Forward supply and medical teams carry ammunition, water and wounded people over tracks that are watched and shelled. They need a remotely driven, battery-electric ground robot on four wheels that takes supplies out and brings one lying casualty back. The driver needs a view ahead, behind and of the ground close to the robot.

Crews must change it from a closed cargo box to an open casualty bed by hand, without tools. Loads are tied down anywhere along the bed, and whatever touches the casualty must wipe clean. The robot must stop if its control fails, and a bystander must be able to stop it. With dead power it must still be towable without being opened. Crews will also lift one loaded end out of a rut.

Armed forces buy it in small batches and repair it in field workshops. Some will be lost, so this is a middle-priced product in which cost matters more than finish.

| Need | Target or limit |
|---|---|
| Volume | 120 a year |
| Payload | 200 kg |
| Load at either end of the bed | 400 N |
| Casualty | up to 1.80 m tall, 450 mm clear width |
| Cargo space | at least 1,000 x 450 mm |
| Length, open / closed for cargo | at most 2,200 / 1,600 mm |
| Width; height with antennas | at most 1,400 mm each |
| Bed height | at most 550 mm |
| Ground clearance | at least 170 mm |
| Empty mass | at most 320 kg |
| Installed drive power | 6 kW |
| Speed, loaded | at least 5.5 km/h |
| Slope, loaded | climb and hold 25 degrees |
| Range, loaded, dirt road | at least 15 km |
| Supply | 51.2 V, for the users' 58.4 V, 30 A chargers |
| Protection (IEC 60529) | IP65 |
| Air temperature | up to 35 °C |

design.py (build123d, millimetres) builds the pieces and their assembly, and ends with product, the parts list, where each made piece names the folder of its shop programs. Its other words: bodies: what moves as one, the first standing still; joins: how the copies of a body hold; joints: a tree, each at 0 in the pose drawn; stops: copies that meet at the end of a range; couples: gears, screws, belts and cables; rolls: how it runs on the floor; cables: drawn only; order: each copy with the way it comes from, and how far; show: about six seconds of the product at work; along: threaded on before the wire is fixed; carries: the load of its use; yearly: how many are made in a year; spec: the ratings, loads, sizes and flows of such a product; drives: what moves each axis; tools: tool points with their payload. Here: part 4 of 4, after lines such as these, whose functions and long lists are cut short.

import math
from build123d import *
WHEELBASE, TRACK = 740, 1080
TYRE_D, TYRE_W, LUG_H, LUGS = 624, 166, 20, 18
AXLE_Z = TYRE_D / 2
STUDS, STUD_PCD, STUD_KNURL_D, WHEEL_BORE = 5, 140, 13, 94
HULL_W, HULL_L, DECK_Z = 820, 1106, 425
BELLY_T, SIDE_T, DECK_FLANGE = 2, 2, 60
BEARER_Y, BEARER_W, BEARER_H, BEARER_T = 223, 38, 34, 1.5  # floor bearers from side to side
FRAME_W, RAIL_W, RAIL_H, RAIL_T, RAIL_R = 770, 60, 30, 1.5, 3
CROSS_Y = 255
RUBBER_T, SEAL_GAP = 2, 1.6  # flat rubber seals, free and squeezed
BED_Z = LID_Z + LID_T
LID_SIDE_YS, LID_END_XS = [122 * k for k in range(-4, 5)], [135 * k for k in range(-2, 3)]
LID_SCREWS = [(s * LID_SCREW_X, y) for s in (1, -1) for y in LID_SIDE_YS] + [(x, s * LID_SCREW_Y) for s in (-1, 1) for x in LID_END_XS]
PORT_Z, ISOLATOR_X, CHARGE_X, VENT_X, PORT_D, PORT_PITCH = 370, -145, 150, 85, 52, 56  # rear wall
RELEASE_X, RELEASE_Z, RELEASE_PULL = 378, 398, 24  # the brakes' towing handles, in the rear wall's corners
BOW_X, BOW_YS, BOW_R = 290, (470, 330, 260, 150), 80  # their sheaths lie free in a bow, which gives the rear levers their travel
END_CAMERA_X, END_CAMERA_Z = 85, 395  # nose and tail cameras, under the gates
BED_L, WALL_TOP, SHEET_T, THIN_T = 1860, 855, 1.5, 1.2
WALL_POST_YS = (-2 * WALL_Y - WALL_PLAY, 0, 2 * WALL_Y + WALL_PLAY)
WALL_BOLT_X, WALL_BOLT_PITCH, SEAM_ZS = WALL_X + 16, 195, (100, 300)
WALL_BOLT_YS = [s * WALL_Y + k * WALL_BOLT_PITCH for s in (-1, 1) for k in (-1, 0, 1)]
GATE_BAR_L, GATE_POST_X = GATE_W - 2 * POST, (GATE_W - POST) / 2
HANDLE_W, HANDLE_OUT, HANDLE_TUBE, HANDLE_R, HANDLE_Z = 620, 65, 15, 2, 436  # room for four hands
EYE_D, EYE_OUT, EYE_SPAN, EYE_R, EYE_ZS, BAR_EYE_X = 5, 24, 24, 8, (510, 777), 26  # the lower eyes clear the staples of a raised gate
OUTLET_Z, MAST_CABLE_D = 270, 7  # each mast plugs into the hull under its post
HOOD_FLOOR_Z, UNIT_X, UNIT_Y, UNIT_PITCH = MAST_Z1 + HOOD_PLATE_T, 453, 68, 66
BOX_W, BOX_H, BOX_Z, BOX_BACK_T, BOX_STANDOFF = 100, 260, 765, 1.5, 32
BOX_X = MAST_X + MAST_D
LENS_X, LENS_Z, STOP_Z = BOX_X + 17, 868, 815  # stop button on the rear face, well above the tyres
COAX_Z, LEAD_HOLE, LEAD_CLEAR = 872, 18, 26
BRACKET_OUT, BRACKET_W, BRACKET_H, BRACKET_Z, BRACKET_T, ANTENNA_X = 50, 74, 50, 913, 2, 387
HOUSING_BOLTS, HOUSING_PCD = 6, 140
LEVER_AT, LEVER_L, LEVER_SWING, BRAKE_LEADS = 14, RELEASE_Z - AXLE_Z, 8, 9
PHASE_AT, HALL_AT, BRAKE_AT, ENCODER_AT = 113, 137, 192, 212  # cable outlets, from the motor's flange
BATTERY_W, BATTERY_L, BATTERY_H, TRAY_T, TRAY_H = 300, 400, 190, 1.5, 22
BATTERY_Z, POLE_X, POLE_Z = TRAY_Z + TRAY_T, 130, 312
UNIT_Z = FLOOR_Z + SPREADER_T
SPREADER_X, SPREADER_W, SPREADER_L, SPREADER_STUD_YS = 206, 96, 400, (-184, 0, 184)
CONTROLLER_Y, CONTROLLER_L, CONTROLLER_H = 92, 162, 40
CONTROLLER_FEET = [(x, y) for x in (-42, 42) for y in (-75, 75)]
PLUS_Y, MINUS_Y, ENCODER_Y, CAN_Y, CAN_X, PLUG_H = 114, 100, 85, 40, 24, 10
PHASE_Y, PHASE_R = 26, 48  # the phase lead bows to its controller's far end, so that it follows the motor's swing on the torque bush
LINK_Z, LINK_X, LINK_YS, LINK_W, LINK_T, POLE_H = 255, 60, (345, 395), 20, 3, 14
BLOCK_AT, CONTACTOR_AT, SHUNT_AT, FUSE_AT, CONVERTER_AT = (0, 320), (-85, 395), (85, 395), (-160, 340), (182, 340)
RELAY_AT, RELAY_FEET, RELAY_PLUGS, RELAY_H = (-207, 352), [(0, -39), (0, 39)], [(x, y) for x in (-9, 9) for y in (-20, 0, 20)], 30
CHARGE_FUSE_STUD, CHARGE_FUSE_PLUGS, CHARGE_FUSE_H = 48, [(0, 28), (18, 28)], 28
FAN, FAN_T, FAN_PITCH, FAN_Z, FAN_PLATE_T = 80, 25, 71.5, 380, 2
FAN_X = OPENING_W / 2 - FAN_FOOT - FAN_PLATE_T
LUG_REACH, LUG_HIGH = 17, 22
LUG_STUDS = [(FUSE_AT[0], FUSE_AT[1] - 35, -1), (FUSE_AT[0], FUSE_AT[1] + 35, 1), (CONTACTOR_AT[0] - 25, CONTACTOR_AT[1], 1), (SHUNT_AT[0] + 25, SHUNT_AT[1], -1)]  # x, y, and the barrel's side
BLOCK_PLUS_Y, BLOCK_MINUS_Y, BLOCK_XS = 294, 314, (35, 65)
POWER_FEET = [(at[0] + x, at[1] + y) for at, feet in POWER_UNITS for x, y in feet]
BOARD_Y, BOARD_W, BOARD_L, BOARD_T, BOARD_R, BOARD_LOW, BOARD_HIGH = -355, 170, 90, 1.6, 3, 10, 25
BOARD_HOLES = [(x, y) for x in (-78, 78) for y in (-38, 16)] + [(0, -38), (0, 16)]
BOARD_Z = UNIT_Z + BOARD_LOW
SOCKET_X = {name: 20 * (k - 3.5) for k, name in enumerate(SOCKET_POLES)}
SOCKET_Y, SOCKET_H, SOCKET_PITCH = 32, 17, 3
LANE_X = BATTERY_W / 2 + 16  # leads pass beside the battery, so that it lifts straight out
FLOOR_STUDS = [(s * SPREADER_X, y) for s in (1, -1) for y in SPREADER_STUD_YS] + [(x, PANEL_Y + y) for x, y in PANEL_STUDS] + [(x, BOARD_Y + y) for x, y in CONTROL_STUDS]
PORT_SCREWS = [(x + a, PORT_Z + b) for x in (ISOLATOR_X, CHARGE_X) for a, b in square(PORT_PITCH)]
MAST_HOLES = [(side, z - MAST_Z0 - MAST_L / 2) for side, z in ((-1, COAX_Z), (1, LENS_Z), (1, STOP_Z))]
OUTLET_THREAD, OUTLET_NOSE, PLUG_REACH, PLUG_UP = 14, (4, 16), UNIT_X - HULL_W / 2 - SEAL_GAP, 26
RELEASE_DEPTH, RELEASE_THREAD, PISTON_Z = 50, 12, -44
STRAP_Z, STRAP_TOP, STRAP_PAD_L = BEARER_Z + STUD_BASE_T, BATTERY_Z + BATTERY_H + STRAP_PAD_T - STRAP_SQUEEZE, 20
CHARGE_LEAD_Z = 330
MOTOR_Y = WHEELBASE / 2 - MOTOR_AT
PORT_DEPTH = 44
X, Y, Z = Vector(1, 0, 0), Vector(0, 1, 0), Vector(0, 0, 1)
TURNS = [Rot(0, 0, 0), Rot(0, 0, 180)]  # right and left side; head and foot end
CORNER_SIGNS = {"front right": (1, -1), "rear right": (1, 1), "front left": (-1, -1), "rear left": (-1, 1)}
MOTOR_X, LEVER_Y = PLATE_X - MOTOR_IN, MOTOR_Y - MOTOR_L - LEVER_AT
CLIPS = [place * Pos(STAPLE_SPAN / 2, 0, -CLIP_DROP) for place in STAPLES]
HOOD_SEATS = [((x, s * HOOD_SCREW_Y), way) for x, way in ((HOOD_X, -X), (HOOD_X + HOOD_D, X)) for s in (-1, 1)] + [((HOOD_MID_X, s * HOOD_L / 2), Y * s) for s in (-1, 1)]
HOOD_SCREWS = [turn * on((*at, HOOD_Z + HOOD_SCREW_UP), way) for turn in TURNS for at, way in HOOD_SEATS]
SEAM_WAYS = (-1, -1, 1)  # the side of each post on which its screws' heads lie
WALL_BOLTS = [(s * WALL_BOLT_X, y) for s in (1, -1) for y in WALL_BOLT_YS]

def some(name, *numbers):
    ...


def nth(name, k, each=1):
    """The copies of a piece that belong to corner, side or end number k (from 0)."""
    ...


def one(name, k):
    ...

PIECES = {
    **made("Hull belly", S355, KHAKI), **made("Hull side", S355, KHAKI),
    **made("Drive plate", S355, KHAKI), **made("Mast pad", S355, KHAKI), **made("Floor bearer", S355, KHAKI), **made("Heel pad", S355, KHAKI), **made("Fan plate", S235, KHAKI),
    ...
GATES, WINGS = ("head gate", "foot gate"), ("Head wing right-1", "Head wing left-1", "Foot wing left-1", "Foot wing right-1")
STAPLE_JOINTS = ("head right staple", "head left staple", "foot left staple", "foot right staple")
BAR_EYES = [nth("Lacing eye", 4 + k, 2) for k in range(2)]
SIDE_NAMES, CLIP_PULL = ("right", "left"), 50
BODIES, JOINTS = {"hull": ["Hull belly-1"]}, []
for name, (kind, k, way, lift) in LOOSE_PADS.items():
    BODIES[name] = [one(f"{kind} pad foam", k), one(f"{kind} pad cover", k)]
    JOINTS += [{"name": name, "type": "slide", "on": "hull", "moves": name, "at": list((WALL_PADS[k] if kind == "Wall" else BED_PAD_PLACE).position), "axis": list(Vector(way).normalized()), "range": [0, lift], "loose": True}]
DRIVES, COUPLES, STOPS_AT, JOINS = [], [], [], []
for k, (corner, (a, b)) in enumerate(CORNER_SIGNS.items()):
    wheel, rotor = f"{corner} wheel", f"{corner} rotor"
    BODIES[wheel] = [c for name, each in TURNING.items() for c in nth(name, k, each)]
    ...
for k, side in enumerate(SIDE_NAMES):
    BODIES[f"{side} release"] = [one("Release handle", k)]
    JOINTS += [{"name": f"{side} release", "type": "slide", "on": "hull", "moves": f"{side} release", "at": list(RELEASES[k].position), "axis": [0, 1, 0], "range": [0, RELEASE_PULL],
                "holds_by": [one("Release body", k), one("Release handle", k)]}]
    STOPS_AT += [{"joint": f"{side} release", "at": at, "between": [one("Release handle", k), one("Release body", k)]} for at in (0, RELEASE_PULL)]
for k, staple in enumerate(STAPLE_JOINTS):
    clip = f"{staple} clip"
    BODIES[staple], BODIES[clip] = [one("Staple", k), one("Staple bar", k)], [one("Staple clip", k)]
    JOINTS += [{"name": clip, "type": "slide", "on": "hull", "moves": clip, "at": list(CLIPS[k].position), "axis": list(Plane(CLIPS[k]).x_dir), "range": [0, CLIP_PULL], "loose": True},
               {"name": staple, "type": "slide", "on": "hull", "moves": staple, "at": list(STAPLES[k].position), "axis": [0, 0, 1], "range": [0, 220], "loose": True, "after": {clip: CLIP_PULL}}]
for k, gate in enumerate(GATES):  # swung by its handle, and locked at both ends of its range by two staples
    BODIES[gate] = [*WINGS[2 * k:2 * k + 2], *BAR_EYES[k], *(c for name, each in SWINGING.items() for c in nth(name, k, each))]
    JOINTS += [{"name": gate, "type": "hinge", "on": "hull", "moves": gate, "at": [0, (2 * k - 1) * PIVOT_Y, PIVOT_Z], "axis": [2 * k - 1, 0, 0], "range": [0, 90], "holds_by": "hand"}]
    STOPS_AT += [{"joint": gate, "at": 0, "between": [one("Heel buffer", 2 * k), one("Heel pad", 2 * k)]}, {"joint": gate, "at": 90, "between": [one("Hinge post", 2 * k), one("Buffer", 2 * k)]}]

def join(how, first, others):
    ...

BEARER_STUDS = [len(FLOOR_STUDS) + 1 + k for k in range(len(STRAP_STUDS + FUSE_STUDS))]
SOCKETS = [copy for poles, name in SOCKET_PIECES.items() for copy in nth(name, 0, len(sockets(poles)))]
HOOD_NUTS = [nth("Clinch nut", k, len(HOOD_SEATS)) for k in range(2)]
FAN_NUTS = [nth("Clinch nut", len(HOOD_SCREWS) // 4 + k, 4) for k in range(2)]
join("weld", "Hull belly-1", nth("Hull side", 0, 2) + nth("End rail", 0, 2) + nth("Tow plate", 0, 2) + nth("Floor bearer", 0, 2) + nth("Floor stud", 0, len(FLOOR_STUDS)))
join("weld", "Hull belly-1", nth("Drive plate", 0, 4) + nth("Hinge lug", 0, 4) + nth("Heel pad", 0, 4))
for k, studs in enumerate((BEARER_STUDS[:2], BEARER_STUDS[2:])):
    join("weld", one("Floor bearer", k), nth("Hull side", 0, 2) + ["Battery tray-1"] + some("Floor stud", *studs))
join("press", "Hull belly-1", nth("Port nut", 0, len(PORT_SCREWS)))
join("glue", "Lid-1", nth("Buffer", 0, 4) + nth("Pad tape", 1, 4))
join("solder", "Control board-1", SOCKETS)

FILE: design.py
for k in range(2):
    join("weld", one("Hull side", k), nth("Drive plate", k, 2) + [one("Mast pad", k), one("Side rail", k)] + nth("End rail", 0, 2))
    join("weld", one("Side rail", k), nth("End rail", 0, 2) + nth("Crossmember", 0, 2) + [one("Fan plate", k)])
    join("press", one("Fan plate", k), FAN_NUTS[k])
    join("weld", one("Mast pad", k), nth("Mast bolt", k, 4))
    join("weld", one("End rail", k), nth("Hinge lug", k, 2))
    for seat in ("Side rail", "Hull side"):
        join("weld", one(seat, k), nth("Wall post", k, len(WALL_POST_YS)))
    join("weld", one("Tow plate", k), [one("Tow eye", k)])
    join("crimp", one("Side rail", k), nth("Rivet nut", k, len(LID_SIDE_YS)) + some("Rivet nut", *(len(LID_SCREWS) + 1 + k * len(WALL_BOLT_YS) + i for i in range(len(WALL_BOLT_YS)))))
    join("crimp", one("End rail", k), some("Rivet nut", *(2 * len(LID_SIDE_YS) + 1 + k * len(LID_END_XS) + i for i in range(len(LID_END_XS)))))
    join("glue", one("Battery strap", k), nth("Strap pad", k, 2))
    join("glue", one("Crossmember", k), nth("Cable saddle", k, 2))
    join("weld", one("Mast post", k), [one(name, k) for name in ("Mast foot", "Hood plate", "Antenna bracket", "Box back")])
    join("snap", one("Mast post", k), nth("Mast grommet", k, len(MAST_HOLES)))
    join("press", one("Box back", k), nth("Box standoff", k, 4))
    join("press", one("Hood plate", k), HOOD_NUTS[k] + nth("Radio nut", k, 4))
    join("weld", one("Gate bar", 2 * k), nth("Hinge post", k, 2) + nth("Gate heel", k, 2) + [one("Gate floor", k)])
    join("weld", one("Gate bar", 2 * k + 1), nth("End post", k, 2) + nth("Handle leg", k, 2) + BAR_EYES[k] + [one("Handle stay", k), one("Gate floor", k)])
    join("weld", one("Handle grip", k), nth("Handle leg", k, 2) + [one("Handle stay", k)])
    join("sew", one("Gate pad cover", k), nth("Wing pad cover", k, 2))
for k in range(4):
    join("press", one("Bearing housing", k), nth("Bearing cup", k, 2) + nth("Shaft seal", k, 2))
    join("press", one("Axle", k), nth("Bearing cone", k, 2) + [one("Hub pin", k)])
    join("weld", one("Drive plate", k), nth("Housing bolt", k, HOUSING_BOLTS) + [one("Torque pin", k)])
    join("press", one("Torque pin", k), [one("Torque bush", k)])
    join("weld", one("Hinge lug", k), [one("Heel pad", k)])
    join("weld", one("Hub", k), [one("Mud shield", k)])
    join("press", one("Hub", k), nth("Wheel stud", k, STUDS))
    join("weld", WINGS[k], [one("Hinge post", k), one("End post", k), one("Gate floor", k // 2)])
    join("weld", one("End post", k), nth("Lacing eye", k, 2))
    join("weld", one("Staple", k), [one("Staple bar", k)])
    join("sew", one("Wing pad cover", k), [one("Pad tie", k), one("Pad piping", k)])
    join("glue", one("Wall panel", k), [one("Pad tape", k)])
    join("tie", one("Pad tie", k), [WINGS[k]])


# ---------------------------------------------------------------- order of assembly
def put(names, way=None, travel=40, **more):
    step = {"put": [names] if isinstance(names, str) else list(names), **more}
    return step if way is None else {**step, "from": list(way), "travel": travel}


def group(name, *steps):
    return {"group": name, "steps": list(steps)}


def pad(kind, k, *trim):
    return group(f"{kind} pad {k + 1}", put(one(f"{kind} pad foam", k)), put(one(f"{kind} pad cover", k), in_place="wound"), *trim)


SIDES, ENDS = (X, -X), (-Y, Y)
ORDER = [put("Hull belly-1"), put(nth("Floor stud", 0, len(FLOOR_STUDS)), Z, 250), put(nth("Port nut", 0, len(PORT_SCREWS)), -Y, 10),
         put(nth("Floor bearer", 0, 2), Z, 260), put(["Battery tray-1", *some("Floor stud", *BEARER_STUDS)], Z, 260)]
for k, out in enumerate(SIDES):
    ORDER += [group(f"side {k + 1}", put(one("Hull side", k)), put(nth("Drive plate", k, 2) + [one("Mast pad", k)], -out, 80),
                    put(nth("Mast bolt", k, 4) + nth("Housing bolt", k, 2 * HOUSING_BOLTS) + nth("Torque pin", k, 2), -out)), put(f"@side {k + 1}", out, 100),
              group(f"fan plate {k + 1}", put(one("Fan plate", k)), put(FAN_NUTS[k], out, 10))]
ORDER += [group("bed frame", put(nth("Side rail", 0, 2)), put(nth("End rail", 0, 2) + nth("Crossmember", 0, 2), Z, 50), put("@fan plate 1", -X), put("@fan plate 2", X)), put("@bed frame", Z, 130)]
for k, out in enumerate(ENDS):
    ORDER += [put(nth("Hinge lug", k, 2) + [one("Tow plate", k)], out), put(nth("Heel pad", k, 2) + [one("Tow eye", k)], out)]
ORDER += [put(nth("Wall post", 0, 2 * len(WALL_POST_YS)), Z), put(nth("Rivet nut", 0, len(LID_SCREWS) + len(WALL_BOLTS)), Z, 20),
          put("Vent seal-6", -Z, 10), put("Drain valve-1", -Z, 20), put("Drain nut-1", Z, 20)]
for k, out in enumerate(SIDES):
    ORDER += [put(one("Vent seal", k + 1), out, 10), put(one("Mast socket", k), out, 20), put(one("Panel nut", k + 7), path=[list(out * -140), [0, 0, 220]]),
              put(one("Vent seal", k + 3), Y, 10), put([one("Release body", k), one("Release handle", k)], Y, 60), put(one("Panel nut", k + 5), path=[[0, -90, 0], list(out * -100), [0, 0, 100]]),
              put(one("Lens seal", k), -ENDS[k], 10), put(one("Camera", k + 4), path=[list(ENDS[k] * -80), [0, 0, 100]]), put(one("Lens ring", k + 4), ENDS[k], 15)]
for k, (a, b) in enumerate(CORNER_SIGNS.values()):
    out, tail = X * a, Y * -b
    ORDER += [
        group(f"bearing unit {k + 1}", put(one("Bearing housing", k)), put([one("Bearing cup", 2 * k + 1), one("Bearing cone", 2 * k + 1)], out, 50), put(one("Shaft seal", 2 * k + 1), out, 20),
              put(one("Axle", k), out, 230), put([one("Bearing cup", 2 * k), one("Bearing cone", 2 * k)], -out, 150), put(one("Shaft seal", 2 * k), -out, 130), put(one("Cone spacer", k), -out, 130),
              put(one("Tab washer", k), -out, 120), put(one("Locknut", k), -out, 120), put([one("Drive key", k), one("Hub key", k)], tail, 100), put(one("Housing O-ring", k), -out, 130)),
        put(f"@bearing unit {k + 1}", out, 140), put(nth("Housing washer", k, HOUSING_BOLTS), out, 90), put(nth("Housing nut", k, HOUSING_BOLTS), out, 90),
        group(f"gearmotor {k + 1}", put([one(name, k) for name in ("Reducer case", "Reducer output", "Reducer input", "Torque bush")]),
              put([one("Motor stator", k), one("Motor rotor", k)], tail, 60), put(nth("Motor screw", k, 4), tail, 180),
              put([one(f"Brake {part}", k) for part in ("body", "disc", "lever")], tail, 70), put(nth("Brake screw", k, 3), tail, 70),
              put([one("Encoder body", k), one("Encoder disc", k)], tail, 30), put(nth("Encoder screw", k, 2), tail, 30)),
        put(f"@gearmotor {k + 1}", path=[list(out * -170), list(tail * 276), [0, 0, 300]]), put(one("End washer", k), -out), put(one("End screw", k), -out, 50),
        group(f"hub {k + 1}", put(one("Hub", k)), put(one("Mud shield", k), -out, 10), put(nth("Wheel stud", k, STUDS), -out, 70)), put(f"@hub {k + 1}", out, 100), put(one("Hub nut", k), out),
        put(one("Hub pin", k), -tail, 50), put(nth("Cover spacer", k, STUDS), out, 20)]
for k, out in enumerate(SIDES):
    ORDER += [put(one("Heat spreader", k), path=[[0, 0, 36], list(-out * 60), [0, 0, 250]]), put(one("Fan", k), -out), put(nth("Fan screw", k, 4), -out)]
ORDER += [
    put(["Power panel-1", "Control plate-1"], Z, 280), put(nth("Floor nut", 0, len(FLOOR_STUDS)), Z, 20),
    put(nth("Motor controller", 0, 2), path=[[0, 0, 28], [-40, 0, 0], [0, 0, 240]]), put(nth("Motor controller", 1, 2), path=[[0, 0, 28], [40, 0, 0], [0, 0, 240]]),
    put(["Distribution block-1", "Contactor-1", "Shunt-1", "Main fuse-1", "Converter-1", "Brake relay-1"], Z, 260), put(nth("Unit screw", 0, 4 * len(CONTROLLER_FEET) + len(POWER_FEET)), Z, 15),
    put(nth("Copper link", 0, 2) + nth("Cable lug", 0, 4), Z, 220), put(nth("Link nut", 0, 8), Z, 20),
    put("Charge fuse-1", path=[[0, 0, 20], [0, -40, 0], [0, 0, 220]]), put(some("Floor nut", *BEARER_STUDS[4:]), Z, 25),
    *(put(nth("Cable saddle", k, 2), path=[[0, 0, -3], list(out * 30), [0, 0, 70]]) for k, out in enumerate(ENDS)),
    put([*nth("Port gasket", 0, 2), "Vent seal-1"], Y, 10), put(["Isolator-1", "Charge socket-1", "Vent-1"], Y, 70), put(nth("Port screw", 0, len(PORT_SCREWS)), Y, 15), put("Panel nut-5", path=[[0, -90, 0], [0, 0, 130]]),
    put(nth("Board spacer", 0, len(BOARD_HOLES)), Z, 15),
    group("control board", put("Control board-1"), put(SOCKETS, Z, 15)), put("@control board", Z, 250), put(nth("Board post", 0, len(BOARD_HOLES)), Z, 15),
    put("Board cover-1", Z, 260), put(nth("Small screw", 0, len(BOARD_HOLES)), Z, 15),
    put("Battery-1", Z, 270)]
for k in range(2):
    ORDER += [group(f"strap {k + 1}", put(one("Battery strap", k)), put(nth("Strap pad", k, 2), -Z, 210)), put(f"@strap {k + 1}", Z, 270)]
ORDER += [put(some("Floor nut", *BEARER_STUDS[:4]), Z, 25),
          put("Lid gasket-1", Z), put("Lid-1", Z, 50), put(nth("Lid screw", 0, len(LID_SCREWS)) + nth("Buffer", 0, 4) + nth("Pad tape", 1, 4), Z, 25)]
for k, out in enumerate(SIDES):
    along, hood_ways = ENDS[k], [way.rotate(Axis.Z, 180 * k) for _, way in HOOD_SEATS]
    for i in (2 * k, 2 * k + 1):
        ORDER += [group(f"wall {i + 1}", put(one("Wall panel", i)), put(one("Pad tape", i), -out)), put(f"@wall {i + 1}", Z, 330)]
    ORDER += [put(nth("Seam washer", k, 2 * len(SEAM_ZS)), out)]
    for i, s in enumerate(SEAM_WAYS, k * len(SEAM_WAYS)):
        ORDER += [put(nth("Wall screw", len(WALL_BOLTS) // len(SEAM_ZS) + i, len(SEAM_ZS)), along * -s, 25), put(nth("Seam nut", i, len(SEAM_ZS)), along * s, 25)]
    ORDER += [put(nth("Wall washer", k, len(WALL_BOLT_YS)), Z, 25), put(nth("Wall screw", k, len(WALL_BOLT_YS)), Z, 25),
              group(f"camera box {k + 1}", put(("Camera box-1", "Camera box left-1")[k]), put(one("Stop button", k), Y), put(one("Panel nut", k), -Y, 30),
                    put(one("Camera", 2 * k), -along, 15), put(one("Lens ring", 2 * k), along, 15), put(one("Camera", 2 * k + 1), along, 15), put(one("Lens ring", 2 * k + 1), -along, 15)),
              group(f"box back {k + 1}", put(one("Box back", k)), put(nth("Box standoff", k, 4), -out)),
              group(f"hood plate {k + 1}", put(one("Hood plate", k)), *(put(copy, -way, 10) for copy, way in zip(HOOD_NUTS[k], hood_ways)), put(nth("Radio nut", k, 4), -Z, 10)),
              group(f"mast {k + 1}", put(one("Mast post", k)), put([one("Mast foot", k), one("Antenna bracket", k)], -out), put(f"@box back {k + 1}", out), put(f"@hood plate {k + 1}", Z),
                    put(one("Mast grommet", 3 * k), path=[list(-out * 20), [0, 0, -40]]), put(nth("Mast grommet", k, 3)[1:], out),
                    put(("Stem antenna-1", "Blade antenna-1")[k], Z, 30), put(one("Panel nut", k + 2), -Z, 60),
                    put([one("Junction block", k), ("Video transmitter-1", "Control radio-1")[k]], Z), put(nth("Radio screw", k, 4), Z, 15),
                    put(one("Hood", k), Z, 50), *(put(copy, way, 15) for copy, way in zip(nth("Mast screw", k, len(HOOD_SEATS)), hood_ways)),
                    put(f"@camera box {k + 1}", out), put(nth("Mast screw", len(HOOD_SCREWS) // 4 + k, 4), out, 15)),
              put(f"@mast {k + 1}", out, 250), put(nth("Mast nut", k, 4), out, 15), put(one("Mast plug", k), out, 30)]  # each mast is wired on the bench, and only plugged in
for k, out in enumerate(ENDS):
    right = SIDES[k]
    ORDER += [group(f"gate {k + 1}", put(nth("Gate bar", k, 2)), put(one("Gate floor", k), Z), put(nth("Gate heel", k, 2), -Z),
                    put([one("Hinge post", 2 * k), one("End post", 2 * k)], right), put([one("Hinge post", 2 * k + 1), one("End post", 2 * k + 1)], -right),
                    put(WINGS[2 * k], right), put(WINGS[2 * k + 1], -right), put(nth("Lacing eye", k, 4), out),
                    put(nth("Handle leg", k, 2) + [one("Handle stay", k)] + BAR_EYES[k], out), put(one("Handle grip", k), out), put(nth("Heel buffer", k, 2), -out), put(nth("Heel screw", k, 2), out, 50)),
              put(f"@gate {k + 1}", out, 80)]
    for i, side in ((2 * k, right), (2 * k + 1, -right)):
        ORDER += [put(one("Pivot washer", 2 * i), out), put(one("Pivot washer", 2 * i + 1), -side), put(one("Pivot screw", i), -side, 60), put(one("Pivot nut", i), side, 20)]
    ORDER += [pad("Gate", k), put(f"@Gate pad {k + 1}", Z, 450)]
    for i, side in ((2 * k, right), (2 * k + 1, -right)):
        ORDER += [pad("Wing", i, put(one("Pad piping", i), -side, 10)), put(f"@Wing pad {i + 1}", -side, 80), put(one("Pad tie", i), in_place="tied"),
                  group(f"staple {i + 1}", put(one("Staple", i)), put(one("Staple bar", i), -Z, 70)), put(f"@staple {i + 1}", Z, 60), put(one("Staple clip", i), Plane(CLIPS[i]).x_dir, CLIP_PULL)]
ORDER += [pad("Wall", 0), put("@Wall pad 1", -X, 80), pad("Wall", 1), put("@Wall pad 2", X, 80), pad("Bed", 0), put("@Bed pad 1", Z, 450)]
for k, (a, b) in enumerate(CORNER_SIGNS.values()):
    ORDER += [put([one(name, k) for name in ("Rim", "Inner tube", "Tyre")], X * a, 200), put(nth("Wheel nut", k, STUDS), X * a),
              put(one("Wheel cover", k), X * a, 80), put(nth("Cover screw", k, STUDS), X * a, 20)]


# ---------------------------------------------------------------- cables; between their saddles they are tied in bundles every 150 mm
def run(d, finish, *corners, body="hull", place=Location(), ends=None, r=None):
    """Straight runs between the corners, bent there to a radius of 3.2 diameters unless given; its two ends may lie on other bodies."""
    points = [(place * Pos(*corner)).position for corner in corners]
    ways = [(b - a).normalized() for a, b in zip(points, points[1:])]
    through = [(points[0], ways[0])]
    for corner, u, v in zip(points[1:], ways, ways[1:]):
        lead = (r or 3.2 * d) * math.tan(math.radians(u.get_angle(v)) / 2)
        through += [(corner - u * lead, u), (corner + v * lead, v)]
    through += [(points[-1], ways[-1])]
    first, last = ends or (body, body)
    bodies = [first, *[body] * (len(through) - 2), last]
    return {"d": d, "finish": finish, "through": [[name, [round(c, 2) for c in p], [round(c, 4) for c in way]] for name, (p, way) in zip(bodies, through)]}


def arch(d, finish, start, end, z, *via, **more):
    """Up from one plug, across at height z, and down to another."""
    return run(d, finish, start, (*start[:2], z), *[(*p, z) for p in via], (*end[:2], z), end, **more)


RED, DARK, GREY, ORANGE, GREEN = "red rubber", "black rubber", "grey rubber", "orange rubber", "#2f8a5e plastic"
PLUG_Z, LUG_Z, BLOCK_Z, SOCKET_Z = UNIT_Z + CONTROLLER_H + PLUG_H, LINK_Z + LUG_HIGH, UNIT_Z + 32 + PLUG_H, BOARD_Z + BOARD_T + SOCKET_H
ROW_Y, BACK_Y, PORT_Y = BOARD_Y + SOCKET_Y, BATTERY_L / 2 + 14, HULL_L / 2 + SEAL_GAP - PORT_DEPTH
BOARD_PLUG = {name: (x, ROW_Y, SOCKET_Z) for name, x in SOCKET_X.items()}
RELAY_PLUG = [(RELAY_AT[0] + x, RELAY_AT[1] + y, UNIT_Z + RELAY_H + PLUG_H) for x, y in RELAY_PLUGS]
CHARGE_IN, CHARGE_OUT = [(x, BEARER_Y + y, STRAP_Z + CHARGE_FUSE_H + PLUG_H) for x, y in CHARGE_FUSE_PLUGS]
AUX_X, END_CAMERA_Y, BRAKE_LEAD_Z, MAST_LEAD_Z = SOCKET_X["fans and cameras"], HULL_L / 2 - BELLY_T - SEAL_GAP - 16, 395, 372
COIL_Z, CONVERTER_Z = LINK_Z - 5 + PLUG_H, UNIT_Z + 26 + PLUG_H
FUSE_IN, FUSE_OUT, CONTACTOR_IN, SHUNT_IN = [(x, y + s * LUG_REACH) for x, y, s in LUG_STUDS]
CABLES = [
    # battery plus, fuse, isolator, contactor; battery minus, shunt; 25 mm2
    run(10, RED, (-POLE_X, BACK_Y, POLE_Z), (-POLE_X, BACK_Y + 20, POLE_Z), (*FUSE_IN, POLE_Z), (*FUSE_IN, LUG_Z)),
    run(10, RED, (*FUSE_OUT, LUG_Z), (*FUSE_OUT, PORT_Z), (ISOLATOR_X - 15, PORT_Y - 12, PORT_Z)),
    run(10, RED, (ISOLATOR_X + 15, PORT_Y - 12, PORT_Z), (ISOLATOR_X + 15, PORT_Y - 35, PORT_Z), (*CONTACTOR_IN, PORT_Z), (*CONTACTOR_IN, LUG_Z)),
    run(10, DARK, (POLE_X, BACK_Y, POLE_Z), (POLE_X, BACK_Y + 40, POLE_Z), (*SHUNT_IN, POLE_Z), (*SHUNT_IN, LUG_Z)),
    # charging, 2 x 6 mm2: battery, fuse, socket
    run(11, DARK, (0, BACK_Y, CHARGE_LEAD_Z), (*CHARGE_IN[:2], CHARGE_LEAD_Z), CHARGE_IN),
    run(11, DARK, CHARGE_OUT, (*CHARGE_OUT[:2], CHARGE_LEAD_Z), (0, PORT_Y - 55, CHARGE_LEAD_Z), (CHARGE_X, PORT_Y - 55, PORT_Z), (CHARGE_X, PORT_Y, PORT_Z)),
    # converter: fused tap and return in, 12 V out to the board
    arch(4, RED, (CONTACTOR_AT[0], CONTACTOR_AT[1] + 14, COIL_Z), (CONVERTER_AT[0] + 14, CONVERTER_AT[1] + 38, CONVERTER_Z), 292, (CONTACTOR_AT[0], 440), (CONVERTER_AT[0] + 14, 440)),
    arch(4, DARK, (25, LINK_YS[0], BLOCK_Z), (CONVERTER_AT[0] - 14, CONVERTER_AT[1] + 38, CONVERTER_Z), 288),
    arch(6, ORANGE, (CONVERTER_AT[0], CONVERTER_AT[1] - 38, CONVERTER_Z), BOARD_PLUG["12 V in"], 412, (LANE_X, CONVERTER_AT[1] - 120), (LANE_X, ROW_Y)),
    # contactor coil; CAN from the shunt and from the battery's protection board
    arch(4, GREY, (CONTACTOR_AT[0], CONTACTOR_AT[1] - 14, COIL_Z), BOARD_PLUG["coils"], 412, (-LANE_X, CONTACTOR_AT[1] - 14), (-LANE_X, ROW_Y)),
    arch(4, GREY, (SHUNT_AT[0], SHUNT_AT[1] + 13, CONVERTER_Z), BOARD_PLUG["shunt"], 420, (LANE_X, SHUNT_AT[1] + 13), (LANE_X, ROW_Y)),
    run(4, GREY, (-35, BACK_Y, CHARGE_LEAD_Z), (-35, BACK_Y + 20, CHARGE_LEAD_Z), (-CAN_X - SPREADER_X, BACK_Y + 20, CHARGE_LEAD_Z + 6), (-CAN_X - SPREADER_X, BACK_Y - 20, CHARGE_LEAD_Z + 6),
        (CAN_X - SPREADER_X, BACK_Y - 45, CHARGE_LEAD_Z), (CAN_X - SPREADER_X, CAN_Y, CHARGE_LEAD_Z), (CAN_X - SPREADER_X, CAN_Y, PLUG_Z)),
    # brake relay: fused supply and return from the block, coil from the stop loop
    arch(5, RED, (-25, LINK_YS[0], BLOCK_Z), RELAY_PLUG[5], 290),
    arch(4, GREY, RELAY_PLUG[2], (SOCKET_X["coils"] + 3, ROW_Y, SOCKET_Z), 420, (-LANE_X, RELAY_PLUG[2][1]), (-LANE_X, ROW_Y)),
    # nose and tail cameras
    run(3, GREY, (END_CAMERA_X, -END_CAMERA_Y, END_CAMERA_Z), (END_CAMERA_X, 60 - END_CAMERA_Y, END_CAMERA_Z), (AUX_X + 2, ROW_Y, END_CAMERA_Z), (AUX_X + 2, ROW_Y, SOCKET_Z)),
    run(3, GREY, (-END_CAMERA_X, END_CAMERA_Y, END_CAMERA_Z), (-END_CAMERA_X, END_CAMERA_Y - 50, END_CAMERA_Z), (-LANE_X - 8, END_CAMERA_Y - 90, 412), (-LANE_X - 8, -CROSS_Y - 30, 412),
        (AUX_X - 2, ROW_Y, END_CAMERA_Z), (AUX_X - 2, ROW_Y, SOCKET_Z)),
]
for k, (a, b) in enumerate(CORNER_SIGNS.values()):
    # phases (3 x 6 mm2)
    y, plug = b * (MOTOR_Y - PHASE_AT), (a * SPREADER_X, b * PHASE_Y)
    CABLES += [run(12, ORANGE, (a * (MOTOR_X - 82), y, AXLE_Z), (a * LANE_X, y, AXLE_Z), (*plug, AXLE_Z), (*plug, PLUG_Z), r=PHASE_R)]
    # encoder
    y, plug = b * (MOTOR_Y - ENCODER_AT), (a * SPREADER_X, b * ENCODER_Y)
    CABLES += [run(4, GREY, (a * (MOTOR_X - 30), y, AXLE_Z), (a * (MOTOR_X - 82), y, AXLE_Z), (*plug, AXLE_Z), (*plug, PLUG_Z), r=16)]
    # Hall sensors and thermistor; the brake's release switch
    for d, finish, at, radius, z in ((5, GREY, HALL_AT, 82, AXLE_Z), (4, GREY, BRAKE_AT, 59, AXLE_Z - BRAKE_LEADS)):
        y = b * (MOTOR_Y - at)
        CABLES += [run(d, finish, (a * (MOTOR_X - radius), y, z), (a * SPREADER_X, y, z), (a * SPREADER_X, y, PLUG_Z))]
    # the brake's coil, from the relay
    y, z, lane, plug = b * (MOTOR_Y - BRAKE_AT), AXLE_Z + BRAKE_LEADS, a * (MOTOR_X - 77 + 3 * b), RELAY_PLUG[3 * (a > 0) + (b > 0)]
    CABLES += [run(4, DARK, (a * (MOTOR_X - 59), y, z), (lane, y, z), (lane, y, BRAKE_LEAD_Z), (lane, plug[1], BRAKE_LEAD_Z), (*plug[:2], BRAKE_LEAD_Z), plug)]
    # fused supply and return, 6 mm2
    for finish, y, row, lane in ((RED, PLUS_Y, BLOCK_PLUS_Y, 19), (DARK, MINUS_Y, BLOCK_MINUS_Y, 7)):
        CABLES += [arch(6, finish, (a * SPREADER_X, b * y, PLUG_Z), (a * BLOCK_XS[b > 0], row, BLOCK_Z), 368 - b * lane, (a * SPREADER_X, row))]

for k, (a, turn, side) in enumerate(zip((1, -1), TURNS, SIDE_NAMES)):
    inner, lane, top, mast = SPREADER_X - CAN_X, SPREADER_X + 32, HOOD_FLOOR_Z + 16, BOARD_PLUG[f"{side} mast"]
    # towing release: the sheath from the handle's bush to the rear brake's lever, and its wire on to the front one's; the sheath isn't tied, so that its bow can flatten
    wall, way = HULL_L / 2 + SEAL_GAP, [(a * x, y, RELEASE_Z) for x, y in zip((RELEASE_X, BOW_X, BOW_X, MOTOR_X, MOTOR_X), (*BOW_YS, LEVER_Y + 2.5))]
    wire = run(1.6, "steel", (a * RELEASE_X, wall + PISTON_Z, RELEASE_Z), *way, ends=(f"{side} release", f"rear {side} lever"), r=BOW_R)
    wire["through"] += [[f"front {side} lever", [a * MOTOR_X, -LEVER_Y - 2.5, RELEASE_Z], [0, -1, 0]]]
    CABLES += [
        wire, run(5, DARK, (a * RELEASE_X, wall - RELEASE_DEPTH, RELEASE_Z), *way, ends=("hull", f"rear {side} lever"), r=BOW_R),
        # CAN and enable: board, front controller, rear controller
        arch(5, GREY, BOARD_PLUG[f"{side} CAN"], (a * inner, -CAN_Y, PLUG_Z), 404, (a * inner, ROW_Y)),
        arch(5, GREY, (a * (SPREADER_X + CAN_X), -CAN_Y, PLUG_Z), (a * (SPREADER_X + CAN_X), CAN_Y, PLUG_Z), 295),
        # fan
        run(3, DARK, (a * (FAN_X - 12), -FAN / 2, 410), (a * (FAN_X - 12), -FAN / 2 - 20, 410), (a * inner, -130, 414), (a * inner, -CROSS_Y - 25, 414), (AUX_X + 6 * a, ROW_Y, 390), (AUX_X + 6 * a, ROW_Y, SOCKET_Z)),
        # mast: 12 V, serial link, video and stop loop, from the board to the socket in the hull's side, and from its plug up the post
        run(MAST_CABLE_D, DARK, mast, (*mast[:2], MAST_LEAD_Z), (a * lane, ROW_Y, MAST_LEAD_Z), (a * lane, 0, MAST_LEAD_Z), (a * (lane + 24), 0, OUTLET_Z), (a * (HULL_W / 2 + SEAL_GAP - OUTLET_THREAD), 0, OUTLET_Z)),
        arch(MAST_CABLE_D, DARK, (UNIT_X, 0, OUTLET_Z + PLUG_UP), (UNIT_X, -UNIT_Y, top), top + 38, place=turn),
        # junction block to radio; radio to antenna
        arch(4, GREY, (UNIT_X - 14, -UNIT_Y, top), (UNIT_X - 10, UNIT_Y + 10, top), top + 26, place=turn),
        run(4, DARK, (UNIT_X - 22, UNIT_Y, top), (UNIT_X - 22, UNIT_Y, top + 16), (UNIT_X - 22, 0, top + 16), (UNIT_X - 22, 0, COAX_Z), (ANTENNA_X, 0, COAX_Z), (ANTENNA_X, 0, BRACKET_Z - 14), place=turn),
        # junction block to stop button
        run(3, RED, (UNIT_X - 22, -UNIT_Y, top), (UNIT_X - 22, -UNIT_Y, top + 14), (UNIT_X - 14, -20, top + 14), (UNIT_X - 14, -20, STOP_Z), (BOX_X - 8, -4, STOP_Z), (LENS_X, 0, STOP_Z),
            (LENS_X, a * (BOX_W / 2 - 26), STOP_Z), place=turn)]
    for s in (-1, 1):  # junction block to the cameras
        x = UNIT_X + 15 + 5 * s
        CABLES += [run(3, GREY, (x, -UNIT_Y, top), (x, -UNIT_Y, top + 17 + 3 * s), (UNIT_X - 4, s * 22, top + 17 + 3 * s), (UNIT_X - 4, s * 22, LENS_Z), (BOX_X - 6, s * 4, LENS_Z),
                       (LENS_X, s * 4, LENS_Z), (LENS_X, s * (BOX_W / 2 - THIN_T - 16), LENS_Z), place=turn)]
    # green cord that closes the end: from the end bar to a lower corner, crossed to the top, over, and down again; it is knotted to the eyes
    x, y, (low, high) = GATE_POST_X - EYE_D / 2, -BED_L / 2 - EYE_OUT, EYE_ZS
    CABLES += [run(8, GREEN, *corners, body=GATES[k], place=turn) for corners in (
        ((-x, y, high), (x, y, high)), ((-x, y, high), (0, y - 14, (low + high) / 2), (x, y, low)), ((x, y, high), (0, y - 5, (low + high) / 2), (-x, y, low)),
        *(((s * x, y, low), (s * BAR_EYE_X, -BED_L / 2 - EYE_OUT - EYE_D / 2, DECK_Z + RAIL_H / 2)) for s in (-1, 1)))]

WHEELS = [f"{corner} wheel" for corner in CORNER_SIGNS]
LIFTED = {joint["name"]: joint["range"][1] for joint in JOINTS if joint.get("loose")}
FIRST_OUT, NEXT_OUT = ({name: lift for name, lift in LIFTED.items() if (name in (*STAPLE_JOINTS, "bed pad")) == later} for later in (False, True))

product = {
    "name": "Four-wheel logistics and casualty-evacuation ground robot",
    "yearly": 120,
    "pieces": PIECES,
    "bodies": BODIES,
    "joins": JOINS,
    "joints": JOINTS,
    "stops": STOPS_AT,
    "couples": COUPLES,
    "drives": DRIVES,
    "rolls": {"along": [0, -1, 0], "wheels": [[wheel, one("Tyre", k)] for k, wheel in enumerate(WHEELS)]},
    "tools": [{"on": "Lid-1", "at": [0, 0, BED_Z], "payload_kg": 200}],
    "carries": [{"on": ["Lid-1"], "newtons": 2000}, {"on": ["Gate floor-1"], "newtons": 400}, {"on": ["Gate floor-2"], "newtons": 400}],
    # Rail 51.2 V, 140 A: battery (200 A protection) - 150 A fuse - isolator - contactor - copper link - distribution block, in 25 mm2; return by the other link and the shunt.
    #   Four 50 A fuses feed the four controllers in 6 mm2. Each controller drives its motor (35 A rated, 48 A peak, 3 x 6 mm2) and reads its Hall sensors,
    #   thermistor, encoder and the brake's release switch, each by a cable of its own. A 5 A fuse feeds the brake relay, and that the four brakes (0.5 A each).
    # Charging, 58.4 V 30 A: socket - 40 A fuse with reverse-current blocker - the battery's charge port. The socket's contacts are dead without a charger.
    # Rail 12 V, 2.6 A used of 10: converter, from the 5 A tap ahead of the contactor, to the control board; from its 4 A fuse to both fans, the nose and tail cameras,
    #   and by the mast cables to radios and cameras.
    # Rails 5 V and 3.3 V, 0.1 A: regulators on the board, for the microcontroller, its watchdog, the CAN transceiver and the tilt sensor.
    # CAN: board - left controllers - battery; board - right controllers; board - shunt.
    # Video: the left junction picks one of its two cameras, the nose or the tail; the right one picks that line or one of its own two for the transmitter. Both obey the mast's serial wire.
    # Stop loop, 12 V 0.45 A: board - right stop button - left stop button - watchdog relay - contactor coil, brake relay's coil and the controllers' enable wires.
    #   When it opens, the battery is cut off, the bridges are blocked and the brakes' leads are broken, whatever the motors feed back.
    #   The watchdog relay drops 0.1 s after the microcontroller's last pulse. A controller doesn't start while its brake is released by hand.
    # Heat: the fans drive the sealed hull's air over motors and skin, which sheds 22 W/K. Loaded on a dirt road the drives lose 370 W, a rise of 17 K.
    #   The rated torque loses 2.2 kW and empties the battery in 34 minutes, in which 115 kJ/K of drives, hull and battery warm by 32 K.
    "cables": CABLES,
    "order": ORDER,
    "show": [{"move": {"roll": 1800}, "seconds": 1.8}, {"move": {"roll": 0}, "seconds": 1.8},
             {"move": FIRST_OUT, "seconds": 0.4}, {"move": NEXT_OUT, "seconds": 0.4}, {"move": dict.fromkeys(GATES, 90), "seconds": 0.9},
             {"move": dict.fromkeys(GATES, 0), "seconds": 0.8}, {"move": dict.fromkeys(NEXT_OUT, 0), "seconds": 0.4}, {"move": dict.fromkeys(FIRST_OUT, 0), "seconds": 0.4}],
    "spec": {"size": [TRACK + TYRE_W, BED_L + 2 * HANDLE_OUT, 1258], "grams": 287500, "volts": 51.2, "watts": 6000, "ip": 65},
}
